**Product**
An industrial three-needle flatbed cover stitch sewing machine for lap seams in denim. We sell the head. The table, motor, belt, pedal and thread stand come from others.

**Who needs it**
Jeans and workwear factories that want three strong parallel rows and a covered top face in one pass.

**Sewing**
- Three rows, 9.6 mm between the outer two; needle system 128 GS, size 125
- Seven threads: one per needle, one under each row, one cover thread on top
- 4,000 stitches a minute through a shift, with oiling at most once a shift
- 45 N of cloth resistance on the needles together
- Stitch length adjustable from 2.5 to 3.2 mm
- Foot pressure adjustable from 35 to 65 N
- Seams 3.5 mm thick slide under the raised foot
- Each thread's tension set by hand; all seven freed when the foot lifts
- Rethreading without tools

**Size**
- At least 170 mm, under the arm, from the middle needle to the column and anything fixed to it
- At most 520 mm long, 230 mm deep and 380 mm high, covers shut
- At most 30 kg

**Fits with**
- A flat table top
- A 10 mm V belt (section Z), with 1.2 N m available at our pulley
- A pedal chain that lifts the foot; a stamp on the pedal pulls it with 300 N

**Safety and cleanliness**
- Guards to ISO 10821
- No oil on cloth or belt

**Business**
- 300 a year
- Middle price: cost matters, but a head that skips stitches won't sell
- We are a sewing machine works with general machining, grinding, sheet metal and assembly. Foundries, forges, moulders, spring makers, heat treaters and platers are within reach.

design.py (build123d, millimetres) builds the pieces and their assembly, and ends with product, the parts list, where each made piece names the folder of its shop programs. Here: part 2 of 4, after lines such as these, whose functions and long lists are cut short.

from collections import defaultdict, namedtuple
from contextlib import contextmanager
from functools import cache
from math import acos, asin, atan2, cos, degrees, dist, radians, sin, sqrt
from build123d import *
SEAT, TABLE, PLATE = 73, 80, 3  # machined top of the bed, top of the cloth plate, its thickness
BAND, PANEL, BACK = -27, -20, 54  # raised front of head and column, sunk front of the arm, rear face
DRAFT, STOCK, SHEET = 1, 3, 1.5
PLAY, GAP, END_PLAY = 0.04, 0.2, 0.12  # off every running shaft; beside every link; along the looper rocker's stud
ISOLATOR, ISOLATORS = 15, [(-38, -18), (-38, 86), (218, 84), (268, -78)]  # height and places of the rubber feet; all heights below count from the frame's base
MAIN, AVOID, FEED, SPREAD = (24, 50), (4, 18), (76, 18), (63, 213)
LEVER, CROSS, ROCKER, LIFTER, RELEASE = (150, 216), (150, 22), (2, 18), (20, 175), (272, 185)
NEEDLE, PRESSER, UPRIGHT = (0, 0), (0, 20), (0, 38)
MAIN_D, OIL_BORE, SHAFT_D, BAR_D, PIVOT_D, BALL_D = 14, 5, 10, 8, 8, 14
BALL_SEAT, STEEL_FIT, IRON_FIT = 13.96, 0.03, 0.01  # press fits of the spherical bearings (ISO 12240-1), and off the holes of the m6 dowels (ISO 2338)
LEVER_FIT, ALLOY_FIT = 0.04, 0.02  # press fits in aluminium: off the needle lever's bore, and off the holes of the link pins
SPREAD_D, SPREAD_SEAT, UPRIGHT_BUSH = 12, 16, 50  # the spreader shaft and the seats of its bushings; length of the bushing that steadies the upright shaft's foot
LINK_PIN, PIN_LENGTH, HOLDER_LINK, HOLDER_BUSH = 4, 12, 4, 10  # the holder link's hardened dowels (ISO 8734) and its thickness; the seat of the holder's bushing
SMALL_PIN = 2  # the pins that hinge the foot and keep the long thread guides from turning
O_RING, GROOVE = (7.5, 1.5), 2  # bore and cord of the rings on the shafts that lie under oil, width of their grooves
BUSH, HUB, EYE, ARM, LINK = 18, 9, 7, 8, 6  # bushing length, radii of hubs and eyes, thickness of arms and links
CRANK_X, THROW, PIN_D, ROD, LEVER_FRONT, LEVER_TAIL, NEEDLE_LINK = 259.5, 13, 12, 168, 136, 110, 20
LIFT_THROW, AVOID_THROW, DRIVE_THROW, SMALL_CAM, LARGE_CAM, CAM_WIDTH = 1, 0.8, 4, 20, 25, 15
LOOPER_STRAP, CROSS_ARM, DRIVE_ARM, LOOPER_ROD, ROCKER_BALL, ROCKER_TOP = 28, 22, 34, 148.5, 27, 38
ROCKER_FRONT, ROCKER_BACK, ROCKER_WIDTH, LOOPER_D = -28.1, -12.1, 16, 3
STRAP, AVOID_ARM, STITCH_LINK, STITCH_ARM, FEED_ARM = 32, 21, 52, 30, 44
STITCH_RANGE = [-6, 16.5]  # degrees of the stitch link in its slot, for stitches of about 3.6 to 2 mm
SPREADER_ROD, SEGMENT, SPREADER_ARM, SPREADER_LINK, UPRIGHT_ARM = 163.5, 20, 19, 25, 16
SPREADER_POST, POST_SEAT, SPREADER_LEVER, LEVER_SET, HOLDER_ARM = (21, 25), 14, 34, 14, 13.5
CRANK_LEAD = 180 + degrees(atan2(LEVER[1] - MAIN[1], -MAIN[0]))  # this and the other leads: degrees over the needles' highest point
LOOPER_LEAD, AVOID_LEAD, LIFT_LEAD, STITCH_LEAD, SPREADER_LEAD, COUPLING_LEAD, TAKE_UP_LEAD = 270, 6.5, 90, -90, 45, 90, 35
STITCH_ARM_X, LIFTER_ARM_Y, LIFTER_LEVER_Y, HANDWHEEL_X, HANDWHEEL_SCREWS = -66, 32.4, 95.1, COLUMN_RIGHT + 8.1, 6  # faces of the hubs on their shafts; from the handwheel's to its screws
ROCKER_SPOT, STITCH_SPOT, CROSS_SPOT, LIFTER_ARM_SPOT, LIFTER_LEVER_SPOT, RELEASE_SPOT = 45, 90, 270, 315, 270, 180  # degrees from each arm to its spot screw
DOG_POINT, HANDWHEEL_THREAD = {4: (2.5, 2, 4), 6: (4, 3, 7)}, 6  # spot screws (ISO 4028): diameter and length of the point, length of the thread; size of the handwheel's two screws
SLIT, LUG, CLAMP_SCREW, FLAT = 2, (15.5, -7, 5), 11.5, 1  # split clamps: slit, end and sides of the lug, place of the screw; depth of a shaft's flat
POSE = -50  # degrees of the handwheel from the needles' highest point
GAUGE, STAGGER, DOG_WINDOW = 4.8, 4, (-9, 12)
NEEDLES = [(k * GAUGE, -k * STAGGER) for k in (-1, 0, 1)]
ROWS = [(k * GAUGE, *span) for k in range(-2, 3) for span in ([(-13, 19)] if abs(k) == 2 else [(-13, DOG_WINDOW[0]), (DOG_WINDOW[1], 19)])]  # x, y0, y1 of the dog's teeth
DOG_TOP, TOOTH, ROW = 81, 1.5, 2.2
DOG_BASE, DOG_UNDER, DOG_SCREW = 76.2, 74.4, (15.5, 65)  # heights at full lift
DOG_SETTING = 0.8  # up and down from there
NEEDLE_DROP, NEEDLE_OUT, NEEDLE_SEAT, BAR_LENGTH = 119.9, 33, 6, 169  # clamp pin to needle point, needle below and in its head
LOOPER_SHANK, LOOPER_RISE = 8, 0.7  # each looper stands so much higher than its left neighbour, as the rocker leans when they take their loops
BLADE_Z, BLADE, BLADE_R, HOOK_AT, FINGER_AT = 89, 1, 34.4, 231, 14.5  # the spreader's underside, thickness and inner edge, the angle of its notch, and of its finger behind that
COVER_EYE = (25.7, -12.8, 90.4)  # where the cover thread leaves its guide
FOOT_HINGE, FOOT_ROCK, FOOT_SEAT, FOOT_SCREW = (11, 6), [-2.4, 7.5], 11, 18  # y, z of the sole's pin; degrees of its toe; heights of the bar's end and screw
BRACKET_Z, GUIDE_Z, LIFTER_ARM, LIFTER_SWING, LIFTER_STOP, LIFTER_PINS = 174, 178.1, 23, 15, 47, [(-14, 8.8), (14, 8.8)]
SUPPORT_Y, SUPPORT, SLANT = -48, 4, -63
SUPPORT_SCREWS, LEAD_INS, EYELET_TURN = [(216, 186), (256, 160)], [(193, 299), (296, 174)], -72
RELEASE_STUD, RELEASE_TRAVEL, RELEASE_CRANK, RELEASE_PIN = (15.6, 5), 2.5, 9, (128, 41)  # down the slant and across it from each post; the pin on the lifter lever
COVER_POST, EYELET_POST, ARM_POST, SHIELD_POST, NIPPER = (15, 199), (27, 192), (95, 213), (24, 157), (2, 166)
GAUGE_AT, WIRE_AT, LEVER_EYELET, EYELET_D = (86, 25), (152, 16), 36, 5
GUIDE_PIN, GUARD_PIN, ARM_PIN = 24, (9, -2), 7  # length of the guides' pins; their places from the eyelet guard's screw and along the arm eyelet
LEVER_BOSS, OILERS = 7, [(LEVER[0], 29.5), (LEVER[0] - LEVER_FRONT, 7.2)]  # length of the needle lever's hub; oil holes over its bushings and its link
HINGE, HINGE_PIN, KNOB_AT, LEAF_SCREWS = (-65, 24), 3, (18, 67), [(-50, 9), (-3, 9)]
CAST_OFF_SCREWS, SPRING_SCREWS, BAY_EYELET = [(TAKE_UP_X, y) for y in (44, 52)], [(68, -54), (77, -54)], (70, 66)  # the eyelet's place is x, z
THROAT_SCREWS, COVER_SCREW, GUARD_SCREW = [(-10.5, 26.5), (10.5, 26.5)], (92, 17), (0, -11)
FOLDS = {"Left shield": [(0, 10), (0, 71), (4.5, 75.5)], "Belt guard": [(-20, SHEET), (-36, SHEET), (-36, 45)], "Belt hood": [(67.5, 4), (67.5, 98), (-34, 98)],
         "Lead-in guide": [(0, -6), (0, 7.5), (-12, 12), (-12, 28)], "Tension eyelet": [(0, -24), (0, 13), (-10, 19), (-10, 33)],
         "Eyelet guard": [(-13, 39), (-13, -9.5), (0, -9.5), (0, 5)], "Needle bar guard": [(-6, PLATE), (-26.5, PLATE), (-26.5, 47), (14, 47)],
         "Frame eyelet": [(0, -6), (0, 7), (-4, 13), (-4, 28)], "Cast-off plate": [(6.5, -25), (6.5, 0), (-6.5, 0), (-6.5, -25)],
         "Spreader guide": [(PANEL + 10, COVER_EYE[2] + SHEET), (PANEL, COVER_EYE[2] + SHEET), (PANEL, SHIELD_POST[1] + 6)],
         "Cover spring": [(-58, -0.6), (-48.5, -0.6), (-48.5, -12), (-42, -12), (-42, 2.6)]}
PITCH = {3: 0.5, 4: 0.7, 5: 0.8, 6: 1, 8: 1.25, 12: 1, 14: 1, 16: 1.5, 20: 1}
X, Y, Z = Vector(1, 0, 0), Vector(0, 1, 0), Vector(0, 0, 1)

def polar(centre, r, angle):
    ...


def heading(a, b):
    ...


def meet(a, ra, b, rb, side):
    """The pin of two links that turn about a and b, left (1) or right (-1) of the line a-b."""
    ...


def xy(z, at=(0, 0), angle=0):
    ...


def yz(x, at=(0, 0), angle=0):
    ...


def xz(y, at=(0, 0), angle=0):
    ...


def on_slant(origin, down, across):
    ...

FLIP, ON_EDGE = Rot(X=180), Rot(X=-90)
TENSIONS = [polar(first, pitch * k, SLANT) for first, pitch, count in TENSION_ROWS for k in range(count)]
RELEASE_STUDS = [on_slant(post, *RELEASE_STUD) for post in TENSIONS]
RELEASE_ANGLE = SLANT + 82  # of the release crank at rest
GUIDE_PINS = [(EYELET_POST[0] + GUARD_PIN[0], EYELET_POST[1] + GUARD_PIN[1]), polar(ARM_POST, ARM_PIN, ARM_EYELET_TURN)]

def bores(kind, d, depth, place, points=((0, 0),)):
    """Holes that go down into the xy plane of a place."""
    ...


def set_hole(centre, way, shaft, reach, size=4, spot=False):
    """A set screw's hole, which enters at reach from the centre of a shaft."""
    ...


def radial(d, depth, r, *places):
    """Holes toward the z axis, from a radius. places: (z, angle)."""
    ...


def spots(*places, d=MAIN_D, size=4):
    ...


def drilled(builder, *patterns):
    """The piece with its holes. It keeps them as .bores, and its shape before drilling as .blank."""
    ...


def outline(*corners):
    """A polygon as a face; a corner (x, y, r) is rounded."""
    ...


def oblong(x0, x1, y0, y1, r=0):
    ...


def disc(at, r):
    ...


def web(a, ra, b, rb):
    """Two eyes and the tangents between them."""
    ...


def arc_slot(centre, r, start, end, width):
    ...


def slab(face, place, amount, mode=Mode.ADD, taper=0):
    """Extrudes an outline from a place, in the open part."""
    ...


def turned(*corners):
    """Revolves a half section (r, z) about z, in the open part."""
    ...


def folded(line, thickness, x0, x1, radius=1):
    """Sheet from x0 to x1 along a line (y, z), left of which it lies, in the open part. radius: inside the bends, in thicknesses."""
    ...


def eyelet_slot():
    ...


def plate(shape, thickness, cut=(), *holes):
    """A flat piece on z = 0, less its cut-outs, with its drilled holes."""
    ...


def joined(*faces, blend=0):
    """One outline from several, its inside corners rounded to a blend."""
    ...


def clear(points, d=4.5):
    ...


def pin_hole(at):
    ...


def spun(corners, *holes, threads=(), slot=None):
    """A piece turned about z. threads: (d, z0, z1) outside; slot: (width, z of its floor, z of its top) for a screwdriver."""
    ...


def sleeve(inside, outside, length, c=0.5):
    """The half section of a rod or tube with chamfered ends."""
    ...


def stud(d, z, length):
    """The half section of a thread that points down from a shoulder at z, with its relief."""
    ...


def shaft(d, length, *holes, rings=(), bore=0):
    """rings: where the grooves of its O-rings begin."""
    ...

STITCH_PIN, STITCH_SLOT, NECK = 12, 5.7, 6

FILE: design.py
@cache
def make_handwheel():  # pulley and wheel in one piece
    groove = [(34, 17), (23, 20.4), (23, 23.6), (34, 27)]  # V belt of section Z, 10 mm; 34 degrees on a pulley of this size (ISO 4183)
    rim = [(34, 40, 2), (49, 40, 4), (49, 66, 8), (36, 66), (33, 52), (MAIN_D / 2, 52)]
    return spun([(MAIN_D / 2, 0), (14, 0), (15, 1), (15, 13), (33, 13), (34, 14), *groove, *rim], *[set_hole((0, 0, HANDWHEEL_SCREWS), way, MAIN_D - PLAY, 15, HANDWHEEL_THREAD, spot=way == X) for way in (X, Y)])


@cache
def make_regulator():
    return spun([(BAR_D / 2, 0), *stud(12, 35, 35)[1:], (8.5, 35), (9, 35.5), (9, 40.5), (8.5, 41), (0, 41), (0, 30), (BAR_D / 2, 30)], threads=[(12, 0, 33)])


@cache
def make_shield_knob():
    return spun([*stud(5, 0, 7), (4.5, 0), (4.5, 4), (7.5, 4, 1), (7.5, 9, 2.5), (0, 9)], threads=[(5, -7, -1.6)])


@cache
def make_lever_eyelet():
    """A pin in the needle lever, whose spot screw holds it with its holes upright."""
    return shaft(EYELET_D, 45.5, bores("drill", 1.5, EYELET_D + 1, xz(-EYELET_D / 2), [(0, z) for z in (30, 36, 42)]), spots((ARM + LEVER_BOSS / 2, 180), d=EYELET_D))


@cache
def make_release_stud():
    """Pressed into the separator, it slides in the support, and its head wedges the front disc of a tension off the rear one."""
    collar, head = SUPPORT + GAP, SUPPORT + SHEET + 5
    return spun([(0, -PLATE), (1.3, -PLATE), (1.51, 0.3 - PLATE), (1.51, 0), (2, 0), (2, collar), (3.5, collar), (3.5, collar + 1.5), (1.4, collar + 1.5), (1.4, head), (3.5, head), (3.5, head + 1), (0, head + 1)])


def tension_post(flange, height, stem, thread, slot=0):
    top = height + stem
    return spun([*stud(5, 0, 11), (flange / 2, 0), (flange / 2, height), (3, height), (3, top - 0.7), (2.3, top), (0, top)], threads=[(5, -11, -1.6), (6, top - thread, top)],
                slot=slot and (slot, top - 2, top))


def tension_disc(d):
    """The thread's face lies on z = 0, and flares at the rim."""
    return spun([(3.1, 0), (d / 2 - 2.5, 0), (d / 2, 1.2), (d / 2, 2), (3.1, 2)])


make_tension_post = cache(lambda: tension_post(16, 3, 35.5, 20.5))
make_tension_disc = cache(lambda: tension_disc(25))


@cache
def make_spring_shield():
    return spun([(3.15, 0), (11.8, 0, 1), (12.2, 12), (10.9, 12), (10.7, 1.5, 0.5), (3.15, 1.5)])


@cache
def make_tension_knob():
    outside = [(10.5, 0), (10.3, 10, 0.8), (9.2, 11.5, 0.8), (8.5, 24, 1.5), (4.6, 24), (4.4, 22.5), (2.2, 22.5)]
    return spun([(8.6, 0), *outside, (2.4, 9), (4.9, 9), (5.1, 20.5), (6.6, 20.5), (7.1, 10), (8.4, 8.5)], bores("tap", 6, 14, xy(22.5)))


def coil(wire, outer, fitted):
    return spun(sleeve(outer - 2 * wire, outer, fitted, 0.1))


# Coil springs: wire, outside, fitted length, free length, active coils
SPRINGS = {"Presser spring": (1.6, 11.8, 54.4, 67.5, 15), "Tension spring": (0.8, 9, 16, 21, 6)}
make_presser_spring = cache(lambda: coil(*SPRINGS["Presser spring"][:3]))
make_tension_spring = cache(lambda: coil(*SPRINGS["Tension spring"][:3]))


# ---------------------------------------------------------------- Levers and links
def hub(thickness=ARM, d=SHAFT_D, sides=(180,), screw=4, reach=None, flat=0, spot=None):
    """A reamed bore in a wall as thick as its set screws, which lie on the sides (degrees) that a key can reach. spot: the side of a spot screw."""
    at = lambda side, *kind: set_hole((0, 0, thickness / 2), Vector(polar((0, 0), 1, side)), d - 2 * flat if flat else d - PLAY, reach or d / 2 + screw, *kind)
    return bores("ream", d, thickness + 1, xy(thickness)) + [h for side in sides for h in at(side, screw)] + (at(spot, 4, True) if spot else [])


def clamp_screw(side):
    """Where the head of a split clamp's screw seats."""
    return Rot(Z=side) * Pos(CLAMP_SCREW, LUG[2], ARM / 2) * ON_EDGE


def split_clamp(beam, side, *holes, cut=(), d=SHAFT_D):
    """A beam on a hub that is slit toward a side (degrees) and drawn shut on its shaft."""
    with BuildPart() as lever:
        slab(joined(disc((0, 0), HUB), beam, Rot(Z=side) * outline((0, LUG[1]), (*LUG[:2], 1), (LUG[0], LUG[2], 1), (0, LUG[2]))), xy(0), ARM)
        blank = lever.part
        for opening in (Rot(Z=side) * oblong(0, LUG[0] + 1, -SLIT / 2, SLIT / 2), *cut):
            slab(opening, xy(0), ARM, Mode.SUBTRACT)
    part = drilled(lever, hub(d=d, sides=()), *holes, bores("drill", 4.5, LUG[2], clamp_screw(side)), bores("tap", 4, LUG[2] - LUG[1] + 1, clamp_screw(side)))
    part.blank, part.side = blank, side
    return part


def clamp_arm(length, side, pin=("tap", 5), eye=EYE, d=SHAFT_D):
    return split_clamp(web((0, 0), EYE, (length, 0), eye), side, bores(*pin, ARM + 1, xy(ARM), [(length, 0)]), d=d)


def nose_arm(length, sides, flat=0, spot=None, d=SHAFT_D, thread=7.3):
    """An arm that carries a ball on its end face."""
    end = length - 3
    shape = joined(disc((0, 0), HUB + 1), outline((4, -8), (end - 4, -4), (end, -4), (end, 4), (end - 4, 4), (4, 8)))
    return plate(shape, ARM, (), hub(d=d, sides=sides, screw=5, flat=flat, spot=spot), bores("tap", 5, thread, yz(end), [(0, ARM / 2)]))


def link(length, big, small, thickness=LINK, wall=3.5, oil_way=(), waist=10):
    """Two reamed eyes, on a waisted shank if there is room for one."""
    a, b = round(big) / 2 + wall, round(small) / 2 + wall
    shape = joined(disc((0, 0), a), disc((length, 0), b), oblong(0, length, -waist / 2, waist / 2), blend=3) if length > a + b + 6 else web((0, 0), a, (length, 0), b)
    return plate(shape, thickness, (), bores("ream", big, thickness + 1, xy(thickness)), bores("ream", small, thickness + 1, xy(thickness), [(length, 0)]), oil_way)


make_avoid_arm = cache(lambda: clamp_arm(AVOID_ARM, 180))  # its clamp sets how near the loopers pass the needles
make_drive_arm = cache(lambda: clamp_arm(DRIVE_ARM, 270))  # its clamp sets the loopers' distance from the needles
make_segment_lever = cache(lambda: clamp_arm(SEGMENT, 180, d=SPREAD_D))
make_upright_arm = cache(lambda: clamp_arm(UPRIGHT_ARM, 180))
make_spreader_lever = cache(lambda: clamp_arm(SPREADER_LEVER, 90, ("ream", LINK_PIN - ALLOY_FIT), 4.5))
make_feed_arm = cache(lambda: clamp_arm(FEED_ARM, 270, ("ream", PIVOT_D)))  # their clamps centre the dog in its slots
make_cross_arm = cache(lambda: nose_arm(CROSS_ARM, (180,), spot=CROSS_SPOT))
make_spreader_arm = cache(lambda: nose_arm(SPREADER_ARM, (270,), FLAT, d=SPREAD_D, thread=12.5))

make_needle_link = cache(lambda: link(NEEDLE_LINK, PIVOT_D, PIVOT_D, wall=3, oil_way=radial(2, NEEDLE_LINK + 4, 7, (LINK / 2, 180))))
make_holder_link = cache(lambda: link(NEEDLE_LINK, LINK_PIN + PLAY, LINK_PIN + PLAY, HOLDER_LINK, wall=2, waist=4))  # it lies captive between holder and spreader lever

make_eccentric_strap = cache(lambda: link(STRAP, SMALL_CAM, PIVOT_D))
make_stitch_link = cache(lambda: link(STITCH_LINK, SMALL_CAM, STITCH_PIN))
make_looper_strap = cache(lambda: link(LOOPER_STRAP, LARGE_CAM, BALL_SEAT))
make_spreader_rod = cache(lambda: link(SPREADER_ROD, LARGE_CAM, PIVOT_D, waist=7))
make_looper_rod = cache(lambda: link(LOOPER_ROD, BALL_SEAT, BALL_SEAT, 4))
make_spreader_link = cache(lambda: link(SPREADER_LINK, BALL_SEAT, BALL_SEAT, 4))
make_lifter_arm = cache(lambda: plate(joined(disc((0, 0), HUB), web((0, 4), 3, (LIFTER_ARM, 4), 3)), ARM, (), hub(sides=(), spot=LIFTER_ARM_SPOT)))
make_release_crank = cache(lambda: plate(web((0, 0), HUB, (RELEASE_CRANK, 0), 5), LINK, (), hub(LINK, sides=(), spot=RELEASE_SPOT), bores("ream", 4 - STEEL_FIT, LINK + 1, xy(LINK), [(RELEASE_CRANK, 0)])))
HOLDER_SCREWS = [(7, -9), (14, -8)]
LIFTER_PIN = (LIFTER[0] + RELEASE_PIN[0], LIFTER[1] + RELEASE_PIN[1])
RELEASE_SLOT = [(dist(RELEASE, LIFTER_PIN) + x, 0) for x in (-11, 1)]


def release_slot(r=2.1):
    return web(RELEASE_SLOT[0], r, RELEASE_SLOT[1], r)


@cache
def make_release_arm():
    """The lifter lever's pin runs in its slot, and its clamp sets when the tensions open."""
    return split_clamp(joined(oblong(0, RELEASE_SLOT[0][0], -4, 4), release_slot(EYE)), 180, cut=[release_slot()])


@cache
def make_looper_take_up():
    """Its lobe draws up the slack as the loopers go back, and casts it off once the needles are in their triangles."""
    lobe = web((0, 0), 11, (9, 0), 15) & outline((0, 0), polar((0, 0), 40, -15), (40, 40), (-40, 40))
    return plate(joined(disc((0, 0), 11), lobe, blend=2), LINK, (), hub(LINK, MAIN_D, (240,)))


@cache
def make_cast_off_plate():
    """Its cheeks stand on both sides of the take-up, with an eye for each looper thread. Its x runs toward the rear, and z = 0 is the seat."""
    centre, r = (MAIN[0], MAIN[1] - SEAT), 12.5
    with BuildPart() as fork:
        folded(FOLDS["Cast-off plate"], 2, 0, 57)
        slab(joined(oblong(39, 57, -11, 1, 1), arc_slot(centre, r, 75, 165, 6.5), web(polar(centre, r, 75), 3.2, (44, -8), 2.9)), xz(10), 20, Mode.INTERSECT)
    return drilled(fork, bores("drill", 1.8, 14, xz(-6.5), [polar(centre, r, angle) for angle in (135, 150, 165)]), bores("tap", 3, 3, xy(0), [(y, 0) for _, y in CAST_OFF_SCREWS]))


@cache
def make_spreader_holder():  # it swings on a post of its own, so that the hook follows the slanted row of needles
    shape = outline((-7, 7, 6.5), (20, 6, 5.5), (19, -12, 4), (2, -14, 4), (-7, -4, 6))
    return plate(shape, ARM, (), bores("ream", HOLDER_BUSH, ARM + 1, xy(ARM)), bores("ream", LINK_PIN - ALLOY_FIT, ARM + 1, xy(ARM), [(HOLDER_ARM, 0)]), bores("tap", 3, ARM + 1, xy(ARM), HOLDER_SCREWS))


STITCH_CENTRE = meet((0, 0), dist(FEED, MAIN), (STITCH_ARM, 0), STITCH_LINK, 1)  # of the slot, on the stitch arm


@cache
def make_stitch_arm():  # the stitch length is set in its slot and not on the crank
    start, end = [heading(STITCH_CENTRE, (STITCH_ARM, 0)) + angle + neck for angle, neck in zip(STITCH_RANGE, (-2.5, 2.5))]
    return plate(web((0, 0), HUB + 1, polar(STITCH_CENTRE, STITCH_LINK, end), HUB), ARM, [arc_slot(STITCH_CENTRE, STITCH_LINK, start, end, STITCH_SLOT)], hub(sides=(), reach=HUB + 1, spot=STITCH_SPOT))


@cache
def make_lifter_lever():  # the pedal chain hangs in its hole, and the pin at its end works the tension release; it lifts the bar without a rod
    start, end, side = 90, 90 + LIFTER_SWING, 0.3
    inset = degrees(side / LIFTER_STOP)
    wing = [web((0, 0), HUB, polar((0, 0), LIFTER_STOP, (start + end) / 2), 7), arc_slot((0, 0), LIFTER_STOP, start, end, 18)]
    shape = joined(*wing, web((0, 0), HUB, (14, 6), 10), web((14, 6), 10, RELEASE_PIN, 6))
    return plate(shape, LINK, [arc_slot((0, 0), LIFTER_STOP, start + inset, end - inset, 6 + 2 * side)], hub(LINK, sides=(), spot=LIFTER_LEVER_SPOT),
                 bores("drill", 5, LINK + 1, xy(LINK), [(105, 34)]), bores("ream", 4 - STEEL_FIT, LINK + 1, xy(LINK), [LIFTER_PINS[1], RELEASE_PIN]))


def presser_fork(thickness, *holes):  # it rides on the upright shaft, which keeps the foot straight
    reach, r = UPRIGHT[1] - PRESSER[1], SHAFT_D / 2 + 0.1
    return plate(oblong(-8.5, 8.5, -7.5, reach + 5, 1.5), thickness, [web((0, reach - 1), r, (0, reach + 9), r)], *holes)


make_presser_guide = cache(lambda: presser_fork(LINK, hub(LINK, BAR_D, reach=8.5)))
make_lifting_bracket = cache(lambda: presser_fork(4, bores("ream", BAR_D, 5, xy(4))))  # free on the bar, so that the foot can ride on the cloth


@cache
def make_needle_lever():
    """It is a press fit on its shaft. The eyelet's spot screw stands in a boss beside the beam, where it cuts nothing that bears the needle bar's load, and is reached through the head."""
    end, r, boss, eyelet = LEVER_TAIL - 3, 18, 12, (LEVER_EYELET - LEVER[0], 0)
    tail = [(0, r), (end - 5.5, 7.5), (end, 3.5)]
    with BuildPart() as lever:
        slab(joined(disc((-LEVER_FRONT, 0), EYE), web((-LEVER_FRONT, 0), 5.5, (0, 0), r), outline(*[(x, -y) for x, y in tail], *tail[::-1]), blend=5.5), xy(-4), ARM)
        slab(disc((0, 0), boss), xy(4), LEVER_BOSS)
        slab(disc(eyelet, EYE), xy(4), LEVER_BOSS)
    return drilled(lever, bores("ream", MAIN_D - PLAY - LEVER_FIT, ARM + LEVER_BOSS + 1, xy(4 + LEVER_BOSS)), bores("tap", 5, 9, xy(4), [(-LEVER_FRONT, 0)]),
                   bores("ream", EYELET_D, ARM + LEVER_BOSS + 1, xy(4 + LEVER_BOSS), [eyelet]), set_hole((*eyelet, 4 + LEVER_BOSS / 2), -X, EYELET_D - PLAY, EYE, spot=True), bores("tap", 5, 12, yz(end)))


CAP_SCREWS, CAP_PINS, CAP, CAP_HALF, DIPPER = [(-11, 0), (11, 0)], [(-16, 0), (16, 0)], 10, 19, 24


@cache
def make_needle_rod():
    side = [(0, CAP_HALF), (CAP, CAP_HALF, 1), (CAP, 4.5, 2.2), (ROD, 3.5)]
    with BuildPart() as rod:
        slab(joined(outline(*[(x, -y, *r) for x, y, *r in side], *side[::-1]), disc((ROD, 0), 10.5), blend=6), xy(-4), ARM)
        slab(disc((0, 0), PIN_D / 2), xy(-4), ARM, Mode.SUBTRACT)
    return drilled(rod, bores("ream", BALL_SEAT, 9, xy(4), [(ROD, 0)]), bores("drill", 4.2, CAP + 1, yz(CAP), CAP_SCREWS), bores("ream", 3 - IRON_FIT, CAP + 1, yz(CAP), CAP_PINS))


@cache
def make_rod_cap():
    """Its dipper reaches 12 mm under the oil level, splashes the column and drives oil up the hole ahead of it."""
    with BuildPart() as cap:
        slab(outline((0, -CAP_HALF), (0, CAP_HALF), (-CAP, CAP_HALF, 1), (-CAP, 5, 2.2), (-DIPPER, 5, 1), (-DIPPER, 1, 1), (-CAP, 1, 2.2), (-CAP, -CAP_HALF, 1)), xy(-4), ARM)
        slab(disc((0, 0), PIN_D / 2), xy(-4), ARM, Mode.SUBTRACT)
    return drilled(cap, bores("tap", 4, CAP + 1, yz(0), CAP_SCREWS), bores("ream", 3.02, CAP + 1, yz(0), CAP_PINS), bores("drill", 2, 6, yz(-CAP) * FLIP, [(-2.5, 0)]))


@cache
def make_bar_clamp():
    pin = LEVER[0] - LEVER_FRONT
    with BuildPart() as clamp:
        slab(joined(disc((-0.5, 0), 7.5), oblong(0, pin + 6, -4, 4), blend=3.1), xy(-8), 16)
    return drilled(clamp, bores("ream", BAR_D, 17, xy(8)), *[set_hole((0, 0, z), -X, BAR_D - PLAY, 8) for z in (-4, 4)], bores("tap", 5, 9, xz(-4), [(pin, 0)]))


@cache
def make_rocker_frame():
    """Its origin lies on the avoid shaft, which runs along z."""
    with BuildPart() as block:
        slab(outline((-16, -HUB, 1), (HUB, -HUB, 8.9), (HUB, HUB, 8.9), (-16, HUB, 1)), xy(-8), 16)
    return drilled(block, bores("ream", SHAFT_D, 17, xy(8)), set_hole((0, 0, 0), Vector(polar((0, 0), 1, ROCKER_SPOT)), SHAFT_D - PLAY, HUB, spot=True), bores("tap", 5, 8, yz(-16) * Rot(Y=180)))


@cache
def make_looper_rocker():
    """Its origin lies on its pivot under the needles; y points up and z toward the front."""
    head = oblong(-10, 10, ROCKER_TOP - 10, ROCKER_TOP, 1)
    with BuildPart() as rocker:
        slab(outline((-9, -9, 8.5), (9, -9, 8.5), (10, ROCKER_TOP - 12), (10, ROCKER_TOP, 1), (-10, ROCKER_TOP, 1), (-10, ROCKER_TOP - 12)), xy(-ROCKER_BACK), ROCKER_WIDTH)
        slab(head, xy(-7), 7 - ROCKER_BACK)
    clamps = [set_hole((x, ROCKER_TOP - 3.5, -y), X if x > 0 else -X, LOOPER_D - PLAY, 10 - abs(x), 3) for x, y in NEEDLES]
    return drilled(rocker, bores("ream", 12, 18, xy(-ROCKER_FRONT)), bores("tap", 5, 8, xy(-ROCKER_FRONT), [(0, ROCKER_BALL)]),
                   *[bores("ream", LOOPER_D, LOOPER_SHANK - k * LOOPER_RISE, Pos(Y=ROCKER_TOP) * ON_EDGE, [at]) for k, at in enumerate(NEEDLES)], *clamps)


POINT, NEEDLE_GUARD = (-11.2, -0.4), (-11.5, -0.66, 8.2, 8.8)  # the guard: x of its tip, y of its face, lower and upper edge of its nose
THREAD_GROOVE = [(-8.6, 12.5), (10.5, 12.5)]  # x, z of its ends
LOOPER_BEVELS = [(POINT, 10, 10, 15), ((NEEDLE_GUARD[0], 0), 11, 3.2, 9.2), ((NEEDLE_GUARD[0], -0.25), -22, 6.5, 9.2)]  # edge, angle, from z, to z


@cache
def make_looper(stock=0):
    """Its shank stands down from the origin, and its blade points to -x. The point is ground from behind, and the thread lies in a groove from heel to eye.
    The needle guard under the blade leads the point and holds a bent needle off it, whatever play the rocker has; it is one piece with the looper"""
    blade = outline((POINT[0], 12.4), (-8, 11.2), (0, 11.6, 30), (9, 11, 1.5), (9, 3), (12, 3), (12, 13.2, 2.5), (0, 14, 40), (-8, 13.5, 10), (POINT[0], 12.9))
    with BuildPart() as looper:
        slab(blade, xz(0.6), 1.2 + stock)
        tip, face, low, high = NEEDLE_GUARD
        slab(outline((tip, high), (tip, low), (-2.5, 1.5), (1, 3), (-6, 7), (-8, high)), xz(0.6), 0.6 - face + stock)
        if not stock:
            slab(web(THREAD_GROOVE[0], 0.5, THREAD_GROOVE[1], 0.5), xz(-0.3), 1, Mode.SUBTRACT)
            for at, angle, z0, z1 in LOOPER_BEVELS:
                slab(outline(at, polar(at, 8, angle), (at[0], 4 if angle > 0 else -4)), xy(z0), z1 - z0, Mode.SUBTRACT)
        slab(outline((-2.5, 0), (12, 0), (12, 3.2), (-2.5, 3.2, 1)), xz(1.9), 3.8)
        r = (LOOPER_D - PLAY) / 2 + stock
        turned((0, -LOOPER_SHANK), (r - stock - 0.3, -LOOPER_SHANK), (r, stock + 0.3 - LOOPER_SHANK), (r, -1), (1.3, -1), (1.3, 0), (0, 0))
    return drilled(looper, bores("drill", 0.8, 2, xz(-0.6), [THREAD_GROOVE[0], (10.5, 10)]))


FEED_TOP, LIFT_PIN = (FEED[0], FEED[1] + FEED_ARM), (MAIN[0], MAIN[1] - STRAP + LIFT_THROW)


@cache
def make_feed_bar():
    """Drawn at half stroke and full lift, in the (y, z) of the machine."""
    knee = (45, 34)
    shape = joined(web(FEED_TOP, 8, (18, 66.5), 5.5), oblong(DOG_WINDOW[1] - 1, 20.5, 61, DOG_UNDER - DOG_SETTING), web((51, 62), 6, knee, 5.5), web(knee, 5.5, LIFT_PIN, EYE))
    return plate(shape, ARM, (), bores("ream", PIVOT_D, 9, xy(ARM), [FEED_TOP]), set_hole((*FEED_TOP, ARM / 2), X, PIVOT_D - PLAY, 8),
                 bores("tap", 5, 9, xy(ARM), [LIFT_PIN]), bores("tap", 4, 9, xy(ARM), [DOG_SCREW]),
                 bores("tap", 3, 4.5, Pos(DOG_SCREW[0] - 1.5, DOG_UNDER - DOG_SETTING, ARM / 2) * ON_EDGE))


TEETH, TOOTH_DEPTH = [-13 + TOOTH * (k + 0.5) for k in range(21)], 0.6  # y of the grooves


@cache
def make_feed_dog():
    """Drawn at half stroke and full lift. It stands on a height screw, and the hole in its leg leaves room for that setting."""
    half = 2 * GAUGE + ROW / 2
    with BuildPart() as dog:
        slab(oblong(-half, half, -13, 19) - oblong(-half + ROW, half - ROW, *DOG_WINDOW, 1.2), xy(DOG_UNDER), DOG_BASE - DOG_UNDER)
        for x, y0, y1 in ROWS:
            slab(oblong(x - ROW / 2, x + ROW / 2, y0, y1), xy(DOG_BASE), DOG_TOP - DOG_BASE)
        slab(oblong(ARM / 2, ARM / 2 + 4, DOG_WINDOW[1] - 1, 20), xy(DOG_UNDER), -14)
        blank = dog.part
        for y in TEETH:
            slab(outline((y, DOG_TOP - TOOTH_DEPTH), *[(y + side * (TOOTH_DEPTH + 0.1), DOG_TOP + 0.1) for side in (1, -1)]), yz(-half), 2 * half, Mode.SUBTRACT)
    part = drilled(dog, bores("drill", 4 + 2 * DOG_SETTING, 5, yz(ARM / 2 + 4), [DOG_SCREW]))
    part.blank = blank
    return part


# ---------------------------------------------------------------- Sewing head
@cache
def make_needle_head():  # it takes the 2 mm shanks of needle system 128 GS
    with BuildPart() as head:
        slab(oblong(-9, 9, -7, 7, 2), xy(0), 19)
    clamps = [set_hole((x, y, 3), way, 2 - PLAY, 9 - abs(x) if x else 7, 3) for (x, y), way in zip(NEEDLES, (-X, -Y, X))]
    seats = bores("ream", 2, NEEDLE_SEAT, Rot(Z=180) * FLIP, [(-x, y) for x, y in NEEDLES])
    return drilled(head, bores("ream", BAR_D, 7, xy(19)), set_hole((0, 0, 15.5), -X, BAR_D - PLAY, 9), seats, *clamps)


SOLE = 2.5


def needle_slot():
    """One slot for all needles, through which the cover thread comes down on the cloth."""
    (x0, y0), _, (x1, y1) = NEEDLES
    return web((x0, y0 + 1), 2.75, (x1, y1 + 1), 2.75)


def foot_toe():
    """The underside and the top of the sole, from its toe."""
    return outline((-21, 3.5), (-14, 0, 8), (PRESSER[1], 0), (PRESSER[1], SOLE), (-14.5, SOLE, 6), (-20, 5.5))


@cache
def make_presser_foot():
    """The sole, which rocks on a pin through its two ears."""
    y, z = FOOT_HINGE
    with BuildPart() as foot:
        slab(foot_toe(), yz(-12), 24)
        for x in (-7.5, 4.2):
            slab(outline((y - 3, SOLE), (y + 3, SOLE), (y + 3, z + 3, 2.9), (y - 3, z + 3, 2.9)), yz(x), 3.3)
        slab(needle_slot(), xy(0), SOLE, Mode.SUBTRACT)
    return drilled(foot, bores("drill", SMALL_PIN + 0.1, 16, yz(7.5), [FOOT_HINGE]))


def shank_channel():
    return web(PRESSER, BAR_D / 2, (12, PRESSER[1]), BAR_D / 2)


@cache
def make_presser_shank():
    """Its channel is open to the right, so that the foot comes off the bar sideways. The corners of its tongue stop the sole."""
    y, (pin, z), eye = PRESSER[1], FOOT_HINGE, 1.6 * SMALL_PIN
    with BuildPart() as shank:
        slab(oblong(y - 7.5, y + 7.5, 8.8, 24, 1), yz(-7.5), 15)
        slab(outline((pin - eye, z - 2.5), (pin - 2.5, z - eye), (pin + 7, z - eye), (y + 4, 9), (y - 6, 10), (pin - eye, z + eye, 3)), yz(-4), 8)
        slab(shank_channel(), xy(FOOT_SEAT), 14, Mode.SUBTRACT)
    return drilled(shank, bores("ream", SMALL_PIN - IRON_FIT, 9, yz(4), [FOOT_HINGE]), bores("drill", 4.5, 4.5, yz(-7.5) * Rot(Y=180), [(-y, FOOT_SCREW)]))


@cache
def make_spreader(stock=0):
    """Its origin lies on the post. The notch takes the cover thread beyond the left needle, so that it comes from the seam behind that needle.
    On its way back to the guide the thread lies outside the finger, which holds it in front of the left and middle needles; it passes behind the right one."""
    at = lambda r, angle: polar((0, 0), BLADE_R + r, HOOK_AT + angle)
    ring = lambda width: disc((0, 0), BLADE_R + width) - disc((0, 0), BLADE_R)
    horn = ring(5.3) & outline((0, 0), at(-0.1, -2.5), (*at(0.9, 0.3), 0.3), at(5.8, -6), at(20, 0), at(20, 49))
    with BuildPart() as blade:
        slab(joined(horn, web(at(2.3, 49), 3.2, HOLDER_SCREWS[0], 4), web(HOLDER_SCREWS[0], 4, HOLDER_SCREWS[1], 4), Pos(*HOLDER_SCREWS[1]) * oblong(0, 4.2, -2.5, 2.5, 0.3)), xy(-stock), BLADE + stock)
        slab(ring(1.2) & outline((0, 0), at(9, FINGER_AT - 6), at(9, FINGER_AT + 2)), xy(BLADE), SHEET)
        slab(outline((0, BLADE), (0, BLADE + 2.5), (-2.5, BLADE + 2.5)), Rot(Z=HOOK_AT + FINGER_AT + 2) * yz(BLADE_R - 1), 3, Mode.SUBTRACT)
    return drilled(blade, bores("drill", 3.4, 2, xy(BLADE), HOLDER_SCREWS))


@cache
def make_spreader_guide():
    """It hangs on the eye shield's screw, and its eye lies just over the spreader's track."""
    (x, z), eye = SHIELD_POST, COVER_EYE[:2]
    with BuildPart() as guide:
        folded(FOLDS["Spreader guide"], SHEET, x - 4.5, x + 4.5)
        slab(joined(oblong(x - 4.5, x + 4.5, PANEL - 2, PANEL + 2), outline((x - 4.5, PANEL + 2), (x + 4.5, PANEL + 2), polar(eye, 2.1, 0), polar(eye, 2.1, 180)), disc(eye, 2.1)), xy(0), 200, Mode.INTERSECT)
        slab(web((x, z - 1), 2.25, (x, z + 1), 2.25), xz(PANEL + 1), 4, Mode.SUBTRACT)
    return drilled(guide, bores("drill", 1.5, 2.5, xy(COVER_EYE[2]) * FLIP, [(eye[0], -eye[1])]))

make_arm_eyelet = cache(lambda: plate(web((0, 0), 4.5, (39, 0), 2.6), SHEET, [disc((0, 0), 2.25), disc((39, 0), 1.1), pin_hole((ARM_PIN, 0))]))
make_bar_eyelet = cache(lambda: plate(web((0, 0), 4.5, (22, 0), 3), SHEET, [disc((0, 0), 2.25), *clear([(x, 0) for x in (12, 17, 22)], 2.2)]))
make_thread_nipper = cache(lambda: plate(web((0, 0), 4, (14, 0), 5), SHEET, [disc((0, 0), 2.25), disc((14, 0), 1.5)]))

make_eyelet_plate = cache(lambda: plate(outline((21, 187, 3), (46, 187, 3), (46, 237, 8), (21, 234, 8)), SHEET, [eyelet_slot(), disc(EYELET_POST, 2.25), pin_hole(GUIDE_PINS[0])]))
EYE_SHIELD_SCREWS = [(-6, -16), (-6, -24)]  # from the post
make_shield_bracket = cache(lambda: plate(joined(web((0, 0), 5, (-6, -16), 5), web((-6, -16), 5, (-6, -24), 5)), PLATE, [disc((0, 0), 2.25)], bores("tap", 3, 4, xy(PLATE), EYE_SHIELD_SCREWS)))
make_eye_shield = cache(lambda: plate(outline((-38, -42, 6), (1, -42, 10), (2, -10, 3), (-38, -10, 3)), 2, clear(EYE_SHIELD_SCREWS, 3.4)))


def strip(line, shape, holes, thickness=SHEET):
    """A bent strip, cut to a shape (x, z) with holes, as seen from the front."""
    with BuildPart() as bent:
        folded(line, thickness, -30, 30)
        slab(shape, xz(60), 120, Mode.INTERSECT)
        for hole in holes:
            slab(hole, xz(60), 120, Mode.SUBTRACT)
    return drilled(bent)


@cache
def make_lead_in_guide():  # the thread guides of sheet bear the thread's pull; a hard knock bends them
    return strip(FOLDS["Lead-in guide"], web((0, 0), 4.5, (0, 22), 4.5), [disc((0, 0), 2.25), disc((0, 22), 1.5)])


@cache
def make_frame_eyelet():  # cranked, so that its eye stands 4 mm clear of what it is screwed to
    return strip(FOLDS["Frame eyelet"], joined(disc((0, 0), 4.5), oblong(-3, 3, 0, 24), disc((0, 24), 3)), [disc((0, 0), 2.25), disc((0, 24), 1.25)])


@cache
def make_tension_eyelet():
    return strip(FOLDS["Tension eyelet"], joined(oblong(-4.5, 4.5, -17, 27), disc((0, -17), 4.5), disc((0, 27), 4.5)), [disc((0, 0), 2.6), disc((0, -17), 1.5), disc((0, 27), 1.5)])


@cache
def make_eyelet_guard():
    with BuildPart() as guard:
        folded(FOLDS["Eyelet guard"], SHEET, -5, 14)
        slab(oblong(-6, 5, -10, 41), xz(-6), 14, Mode.SUBTRACT)
        for hole in (disc((0, 0), 2.25), pin_hole(GUARD_PIN)):
            slab(hole, xz(3), 6, Mode.SUBTRACT)
    return drilled(guard)


@cache
def make_needle_bar_guard():
    with BuildPart() as guard:
        folded(FOLDS["Needle bar guard"], PLATE, -6.5, 6.5)
        slab(disc(GUARD_SCREW, 2.25), xy(0), PLATE, Mode.SUBTRACT)
    return drilled(guard)


@cache
def make_tension_support():
    t = TENSIONS
    shape = joined(*[web(a, 10, b, r) for a, b, r in [(t[0], t[3], 10), (t[4], on_slant(t[6], 14, 0), 10), (t[0], LEAD_INS[0], 6), (t[4], LEAD_INS[1], 6), (t[3], SUPPORT_SCREWS[0], 7), (t[3], SUPPORT_SCREWS[1], 9), (t[4], SUPPORT_SCREWS[1], 9)]])
    slots = [web(on_slant(at, GAP, 0), 2.1, on_slant(at, -RELEASE_TRAVEL - GAP, 0), 2.1) for at in RELEASE_STUDS]
    eye = polar(t[4], -17, EYELET_TURN + 90)  # the support is cut away behind this thread eye
    return plate(shape, SUPPORT, [*clear(t, 5.2), *clear(SUPPORT_SCREWS), *slots, web(eye, 3.5, (eye[0], eye[1] - 9), 3.5)], bores("tap", 4, SUPPORT + 1, xy(SUPPORT), LEAD_INS))


@cache
def make_disc_separator():
    """It slides behind the tension support, on the studs that it carries."""
    pin, t = polar(RELEASE, RELEASE_CRANK, RELEASE_ANGLE), TENSIONS
    spine = [on_slant(t[0], RELEASE_STUD[0], 10), on_slant(t[3], RELEASE_STUD[0], 10), pin, on_slant(t[4], -8, 6.5), on_slant(t[4], -1, 10), on_slant(t[6], RELEASE_STUD[0], 10)]
    shape = joined(*[web(a, 3.5, b, 3.5) for a, b in zip(spine, spine[1:])], *[disc(at, 5) for at in RELEASE_STUDS], disc(pin, 6.5))
    return plate(shape, PLATE, [web(on_slant(pin, 0, -0.6), 2.1, on_slant(pin, 0, 0.6), 2.1)], bores("ream", 3, PLATE + 1, xy(PLATE), RELEASE_STUDS))


# ---------------------------------------------------------------- Wire
def bent_wire(path, d):
    with BuildPart() as piece:
        sweep(Plane(path @ 0, z_dir=path % 0) * disc((0, 0), d / 2), path)
    part = drilled(piece)
    part.centre_line, part.d = path, d
    return part


make_hinge_pin = cache(lambda: spun(sleeve(0, HINGE_PIN, 109, 0.3)))
make_take_up_wire = cache(lambda: bent_wire(Wire(FilletPolyline((0, 0, -11), (0, 0, 17), (0, -15, 17), radius=4).edges()), 2.5))
make_finger_guard = cache(lambda: bent_wire(Wire(FilletPolyline((0, 0, 160), (0, 0, 88), (0, -10, 88), (36, -10, 88), (36, -10, 98), (5, -10, 98), radius=4.5).edges()), 3))


@cache
def make_looper_thread_wire():
    """Its eye lies round the origin."""
    with BuildLine() as path:
        CenterArc((0, 0), 3.3, 90, 270)
        stem = JernArc(path.line @ 1, path.line % 1, 200, -15)
        JernArc(stem @ 1, stem % 1, 3, -250)
    return bent_wire(path.wire(), 2)


# Torsion springs: wire, coil radius, turns, length of the legs, angle by which each leg leans past the tangent, degrees by which it is wound further when free
TORSION = {"Hinge spring": (0.7, 2.2, 12, 8.5, 21.8, 55), "Lifter spring": (1.4, 6.1, 4, 18, 0, -70)}


def torsion_spring(wire, r, turns, leg, lean, preload):
    """The legs leave it at +y, toward -x and +x."""
    length = wire * (turns + 1)
    with BuildPart() as spring:
        turned((r - wire / 2, 0), (r + wire / 2, 0), (r + wire / 2, length), (r - wire / 2, length))
        for side, z in ((-1, wire / 2 + 0.01), (1, length - wire / 2 - 0.01)):
            slab(disc((0, 0), wire / 2 - 0.005), Rot(Z=-side * lean) * Pos(0, r, z) * Rot(Y=90 * side), leg)
    return drilled(spring)


make_hinge_spring = cache(lambda: torsion_spring(*TORSION["Hinge spring"]))
make_lifter_spring = cache(lambda: torsion_spring(*TORSION["Lifter spring"]))


# ---------------------------------------------------------------- Bought parts
SCREWS = {"Small screw": (3, 6), "Short screw": (4, 6), "Screw": (4, 10), "Cap screw": (4, 20), "Long screw": (4, 25), "Plug screw": (5, 6), "Ball screw": (5, 12), "Shield screw": (6, 8)}
FLAT_SCREWS = {"Throat screw": (3, 6), "Plate screw": (4, 16)}
SET_SCREWS = {3: "Small set screw", 4: "Set screw", 5: "Large set screw", HANDWHEEL_THREAD: "Handwheel set screw"}
SPOT_SCREWS = {4: "Spot screw", HANDWHEEL_THREAD: "Handwheel spot screw"}
PAN_HEAD, FLAT_HEAD = {3: (5.6, 1.8), 4: (8, 2.4), 5: (9.5, 3), 6: (12, 3.6)}, {3: (5.6, 1.65), 4: (7.5, 2.2)}  # ISO 1580, DIN 963
SLOT = {3: 0.8, 4: 1.2, 5: 1.2, 6: 1.6}


@cache
def make_screw(name):
    d, length = {**SCREWS, **FLAT_SCREWS}[name]
    if name in FLAT_SCREWS:
        head, high = FLAT_HEAD[d]
        return spun([(0, -length), (d / 2, -length), (d / 2, -high), (head / 2, (head - d) / 2 - high), (head / 2, 0), (0, 0)], slot=(d / 4, -d / 4, 0))
    head, high = PAN_HEAD[d]
    return spun([(0, -length), (d / 2, -length), (d / 2, 0), (head / 2, 0), (head / 2, high, high / 2), (0, high)], slot=(SLOT[d], high / 2, high))


@cache
def make_set_screw(d):
    with BuildPart() as screw:
        turned((0, -d), (0.38 * d, -d), (d / 2, -0.88 * d), (d / 2, 0), (0, 0))
        slab(outline(*[polar((0, 0), 0.29 * d, 60 * k) for k in range(6)]), xy(-0.39 * d), d, Mode.SUBTRACT)
    return drilled(screw)


@cache
def make_socket_screw(d, length):
    head = {4: 3.5, 5: 4.25}[d]
    with BuildPart() as screw:
        turned((0, -length), (0.38 * d, -length), (d / 2, 0.12 * d - length), (d / 2, 0), (head, 0), (head, 0.9 * d), (head - 0.4, d), (0, d))
        slab(hexagon(d - 1), xy(0.45 * d), d, Mode.SUBTRACT)
    return drilled(screw)


@cache
def make_spot_screw(d):
    point, length, thread = DOG_POINT[d]
    r = (point - PLAY) / 2
    with BuildPart() as screw:
        turned((0, -thread - length), (r, -thread - length), (r, -thread), (d / 2, -thread), (d / 2, 0), (0, 0))
        slab(hexagon(d / 2), xy(-0.375 * d), d, Mode.SUBTRACT)
    return drilled(screw)


def hexagon(across):
    return outline(*[polar((0, 0), across / sqrt(3), 60 * k) for k in range(6)])


make_nut = cache(lambda: plate(hexagon(8), 4.7, [disc((0, 0), 2.5)]))
make_small_nut = cache(lambda: plate(hexagon(5.5), 2.4, [disc((0, 0), 1.5)]))
make_washer = cache(lambda: plate(disc((0, 0), 5), 1, [disc((0, 0), 2.65)]))
make_small_dowel = cache(lambda: spun(sleeve(0, 3, 14, 0.3)))
make_foot_pin = cache(lambda: spun(sleeve(0, SMALL_PIN, 14, 0.2)))
make_guide_pin = cache(lambda: spun(sleeve(0, SMALL_PIN, GUIDE_PIN, 0.2)))
make_isolator = cache(lambda: spun([(0, -ISOLATOR), (10, -ISOLATOR), (10, 0), (3, 0), (3, 10), (0, 10)], bores("drill", 6, 5, xy(-ISOLATOR) * FLIP)))
make_dowel = cache(lambda: spun(sleeve(0, 4, 20, 0.3)))
make_long_dowel = cache(lambda: spun(sleeve(0, 4, 24, 0.3)))
make_link_pin = cache(lambda: spun(sleeve(0, LINK_PIN, PIN_LENGTH, 0.3)))
make_stop_pin = cache(lambda: spun(sleeve(0, 6, 16)))
make_o_ring = cache(lambda: Part([Solid.make_torus(sum(O_RING) / 2, O_RING[1] / 2)]))
make_needle = cache(lambda: spun([(0, 0), (0.1, 0), (0.62, 3), (0.62, 25), (1 - PLAY / 2, 28), (1 - PLAY / 2, NEEDLE_OUT + NEEDLE_SEAT - 0.6), (0.5, NEEDLE_OUT + NEEDLE_SEAT), (0, NEEDLE_OUT + NEEDLE_SEAT)], bores("drill", 0.5, 2, xz(-1), [(0, 4.6)])))


@cache
def make_ball():
    with BuildPart() as ball:
        Sphere(4.99)
        slab(disc((0, 0), 6) - disc((0, 0), 2.5), xy(-3), 6, Mode.INTERSECT)
    return drilled(ball)


@cache
def make_ball_ring():
    with BuildPart() as ring:
        Cylinder(BALL_D / 2, 4)
        Sphere(5.01, mode=Mode.SUBTRACT)
    return drilled(ring)


@cache
def make_oil_gauge():
    with BuildPart() as gauge:
        slab(hexagon(22), xy(0), 5)
        turned((0, -9), (8, -9), (8, 0), (10.5, 0), (10.5, 6), (9.5, 7), (7.5, 7), (7, 5.5), (0, 5.5))
    return drilled(gauge)


# ---------------------------------------------------------------- Materials
PAINT, BRIGHT, BLACK = "#c4c8c2 paint", "nickel", "blackened steel"
MADE = {
    ("cast iron", PAINT): ["Frame"],
    ("cast iron", BRIGHT): ["Handwheel"],
    ("cast iron", "steel"): ["Bushing housing"],
    ("aluminium A356", PAINT): ["Head cover", "Top cover"],
    ("aluminium 6061-T6", PAINT): ["Thread guard"],
    ("aluminium 7075-T6", "aluminium"): ["Needle lever", "Feed bar", "Looper rocker", "Looper rod", "Spreader lever", "Spreader holder"],
    ("aluminium 5052-H32", "aluminium"): ["Name plate", "Style plate"],
    ("phosphor bronze", "bronze"): ["Main bushing", "Shaft bushing", "Bar bushing", "Needle link", "Eccentric strap", "Stitch link", "Looper strap", "Spreader rod", "Feed arm",
                                    "Needle rod", "Rod cap", "Cover spring", "Pulley bushing", "Spreader bushing", "Upright bushing", "Holder bushing", "Holder link"],
    ("hardened shaft steel", "steel"): ["Main shaft", "Avoid shaft", "Feed pin", "Presser bar", "Needle bar", "Lever eyelet"],
    ("alloy steel 42CrMo4", "steel"): ["Crankshaft", "Lever shaft", "Feed shaft", "Cross shaft", "Spreader shaft", "Upright shaft", "Lifter shaft", "Release shaft", "Spreader post",
                                       "Pivot screw", "Stitch stud", "Rocker stud", "Holder stud", "Feed eccentric", "Avoid eccentric", "Drive eccentric", "Needle head", "Presser foot", "Presser shank"],
    ("tool steel O1", "steel"): ["Looper", "Spreader", "Feed dog", "Throat plate"],
    ("steel C45", BLACK): ["Avoid arm", "Drive arm", "Segment lever", "Upright arm", "Cross arm", "Spreader arm", "Stitch arm", "Lifter arm", "Lifter lever", "Spreader link",
                           "Looper take-up", "Presser guide", "Lifting bracket", "Bar clamp", "Rocker frame", "Throat support", "Release arm", "Release crank"],
    ("free-cutting steel 11SMnPb30", BLACK): ["Collar", "Coupling"],
    ("free-cutting steel 11SMnPb30", BRIGHT): ["Small plug", "Large plug", "Spacer", "Regulator", "Shield knob", "Release stud", "Tension post", "Tension disc"],
    ("steel DC01", PAINT): ["Left shield", "Front shield", "Hinge leaf", "Belt guard", "Belt hood", "Rear cover", "Reservoir lid"],
    ("steel DC01", BRIGHT): ["Cloth plate", "Cloth plate cover", "Tension support", "Tension eyelet", "Lead-in guide", "Frame eyelet", "Arm eyelet", "Bar eyelet", "Eyelet plate", "Eyelet guard",
                             "Needle bar guard", "Thread nipper", "Shield bracket", "Disc separator", "Cast-off plate", "Spreader guide"],
    ("stainless steel 304", "stainless steel"): ["Take-up wire", "Finger guard", "Looper thread wire", "Hinge pin"],
    ("spring steel", "steel"): [*SPRINGS, *TORSION],
    ("acetal (POM)", "#e4e2da plastic"): ["Tension knob", "Spring shield"],
    ("PC", "clear"): ["Eye shield"],
    ("cork", "cork"): ["Head gasket", "Top gasket", "Rear gasket", "Lid gasket"],
}
MATERIAL = {piece: look for look, pieces in MADE.items() for piece in pieces}


def folder(piece):
    return piece.lower().replace(" ", "_").replace("-", "_")


def shape_of(piece):
    return globals()["make_" + folder(piece)]()


def threads_of(part):
    thread = lambda male, d, a, b: {"male": male, "d": d, "pitch": PITCH[d], "from": list(a), "to": list(b)}
    return [thread(False, h.d, h.at, h.at + h.along * h.depth) for h in part.bores if h.kind == "tap"] + [thread(True, d, Z * a, Z * b) for d, a, b in getattr(part, "threads", ())]


def about_x(centre, angle, origin=None):
    return Pos(0, *centre) * Rot(X=angle) * Pos(0, *(origin or centre)).inverse()


def rod_between(a, b, axis):
    """The place of a link with a ball at each end, its eyes as near to an axis as they can be."""
    along = (b - a).normalized()
    return Plane(a, x_dir=along, z_dir=axis - along * axis.dot(along)).location


crank_angle = CRANK_LEAD + POSE
crank_pin = polar(MAIN, THROW, crank_angle)
tail = (0, crank_pin[1] + sqrt(ROD**2 - crank_pin[0] ** 2))
tilt = degrees(asin((LEVER[1] - tail[1]) / LEVER_TAIL))
lever_at = xz(0, LEVER, -tilt)
tail_ball = lever_at * Pos(LEVER_TAIL) * Rot(Y=90)
rod_at = yz(tail_ball.position.X, crank_pin, heading(crank_pin, tail))
lever_end = polar(LEVER, LEVER_FRONT, 180 - tilt)
clamp_x = LEVER[0] - LEVER_FRONT
clamp_pin = (clamp_x, lever_end[1] - sqrt(NEEDLE_LINK**2 - (lever_end[0] - clamp_x) ** 2))
needle_tip = clamp_pin[1] - NEEDLE_DROP

# The eccentrics' centres
looper_cam, avoid_cam, lift_cam, stitch_cam, spreader_cam = [polar(MAIN, throw, lead + POSE) for throw, lead in [
    (DRIVE_THROW, LOOPER_LEAD), (AVOID_THROW, AVOID_LEAD), (LIFT_THROW, LIFT_LEAD), (LIFT_THROW, STITCH_LEAD), (DRIVE_THROW, SPREADER_LEAD)]]

strap_end = (MAIN[0], looper_cam[1] - sqrt(LOOPER_STRAP**2 - (looper_cam[0] - MAIN[0]) ** 2))
cross_tilt = degrees(asin((strap_end[1] - CROSS[1]) / CROSS_ARM))
cross_at, drive_at = xz(MAIN[0] + ARM / 2, CROSS, 180 - cross_tilt), xz(ROCKER_FRONT + ARM, CROSS, 90 - cross_tilt)
cross_ball, drive_ball = cross_at * Pos(CROSS_ARM, 0, ARM / 2) * Rot(Y=90), drive_at * Pos(DRIVE_ARM, 0, ARM + 3)
looper_strap_at = yz(cross_ball.position.X - LINK / 2, looper_cam, heading(looper_cam, strap_end))
avoid_pin = meet(AVOID, AVOID_ARM, avoid_cam, STRAP, -1)
avoid_at = about_x(AVOID, heading(AVOID, avoid_pin))
seen = (avoid_at.inverse() * drive_ball).position
rocker_pin = meet(ROCKER, ROCKER_BALL, (seen.X, seen.Z), sqrt(LOOPER_ROD**2 - (seen.Y - ROCKER_FRONT + 3) ** 2), 1)
rocker_at = avoid_at * xz(0, ROCKER, heading(ROCKER, rocker_pin) - 90)
rocker_ball = rocker_at * Pos(0, ROCKER_BALL, 3 - ROCKER_FRONT)
looper_rod_at = rod_between(rocker_ball.position, drive_ball.position, -Y)

stitch_pin = meet(FEED, STITCH_ARM, stitch_cam, STITCH_LINK, -1)
feed_angle = heading(FEED, stitch_pin)
feed_top = polar(FEED, FEED_ARM, feed_angle)
lift_pin = meet(feed_top, dist(FEED_TOP, LIFT_PIN), lift_cam, STRAP, 1)
dog_at = about_x(feed_top, heading(feed_top, lift_pin) - heading(FEED_TOP, LIFT_PIN), FEED_TOP)
sole = max(TABLE, *[(dog_at * Pos(0, y, DOG_TOP)).position.Z for y in ROWS[0][1:]])
guide_z = GUIDE_Z + sole - TABLE
spring_top = guide_z + LINK + SPRINGS["Presser spring"][2]

segment_pin = meet(SPREAD, SEGMENT, spreader_cam, SPREADER_ROD, -1)
spreader_arm_at = yz(11.9, SPREAD, heading(SPREAD, segment_pin) + 90)
spreader_ball = spreader_arm_at * Pos(SPREADER_ARM, 0, ARM / 2) * Rot(Y=90)
ball_z, seen = SPREAD[1] - SPREADER_ARM, spreader_ball.position
upright_angle = heading(UPRIGHT, meet(UPRIGHT, UPRIGHT_ARM, (seen.X, seen.Y), sqrt(SPREADER_LINK**2 - (seen.Z - ball_z) ** 2), -1))
upright_ball = xy(ball_z, UPRIGHT, upright_angle) * Pos(UPRIGHT_ARM) * FLIP
spreader_link_at = rod_between(upright_ball.position, spreader_ball.position, Z)
lever_pin = polar(UPRIGHT, SPREADER_LEVER, upright_angle + LEVER_SET)
holder_pin = meet(SPREADER_POST, HOLDER_ARM, lever_pin, NEEDLE_LINK, -1)
holder_at = xy(BLADE_Z + BLADE, SPREADER_POST, heading(SPREADER_POST, holder_pin))

# ---------------------------------------------------------------- Assembly
places, bodies, joins, benches, unlocked = defaultdict(list), defaultdict(list), [], [[]], {}


def standing(point):
    """A point of the machine, once it stands on its isolators."""
    return list(Vector(point) + Z * ISOLATOR)


def copy_of(piece, place, body):
    places[piece].append(Pos(Z=ISOLATOR) * place)
    bodies[body].append(f"{piece}-{len(places[piece])}")
    return bodies[body][-1]


def step(copies, path):
    benches[-1].append({"put": copies, "path": [list(move) for move in path]} if path else {"put": copies})


@contextmanager
def aside(*path):
    """What is put inside is built on the bench, and then goes in as one."""
    benches.append([])
    yield
    steps = benches.pop()
    name = steps[0]["put"][0] + " group"
    benches[-1].append({"group": name, "steps": steps})
    step(["@" + name], path)

def put(piece, place, body, *path, join=None):
    """Fits a copy, with its set screws or its clamp's screw. The path leads from its place outward."""
    part = shape_of(piece) if piece in MATERIAL and piece != "Frame" else None
    holes, clamp = [h for h in getattr(part, "bores", ()) if h.tip], hasattr(part, "side")
    if (clamp or any(not h.spot for h in holes)) and len(benches) == 1:
        with aside(*path):
            return put(piece, place, body)
    copy = copy_of(piece, place, body)
    step([copy], path)
    joins.extend([[copy, *join]] if join else [])
    unlocked[copy] = [(hole, place, body) for hole in holes if hole.spot]
    for hole in [h for h in holes if not h.spot]:
        set_screw(hole, place, body)
    if clamp:
        put("Small socket screw", place * clamp_screw(part.side), body, outward(place * clamp_screw(part.side), 30))
    return copy


def lock(copy, *then):
    """Runs a copy's spot screws into the spots of its shaft."""
    for hole, place, body in unlocked.pop(copy):
        set_screw(hole, place, body, *then)


def outward(place, length):
    return Plane(place).z_dir * length


def set_screw(hole, place, body, *then):
    kind, thread = (SPOT_SCREWS[hole.d], DOG_POINT[hole.d][2]) if hole.spot else (SET_SCREWS[hole.d], hole.d)
    top = place * Plane(hole.at + hole.along * (hole.tip - thread), z_dir=-hole.along).location
    put(kind, top, body, outward(top, hole.tip + (DOG_POINT[hole.d][1] + 0.3 if then else 30)), *then)


def screw(kind, place, points=((0, 0),), body="frame", *then):
    for at in points:
        put(kind, place * Pos(*at), body, outward(place, {**SCREWS, **FLAT_SCREWS}[kind][1] + 1.2 if then else 60), *then)


def ball(ring_at, ring_body, link, ball_at, ball_body):
    """Presses a spherical bearing into a link."""
    ring = copy_of("Ball ring", ring_at, ring_body)
    step([ring, copy_of("Ball", ball_at, ball_body)], [outward(ring_at, 30) * (1 if outward(ring_at, 1).dot(outward(ball_at, 1)) > 0 else -1)])
    joins.append([ring, link, "press"])


def sealed_shaft(piece, place, body, path, *ring_paths):
    """The shaft goes in bare. It is pushed on until a groove shows, gets its ring, and is drawn back through the bushing's lead-in."""
    copy = put(piece, place, body, path)
    for z, ring_path in zip(shape_of(piece).rings, ring_paths):
        put("O-ring", place * Pos(Z=z + GROOVE / 2), body, *ring_path)
    return copy
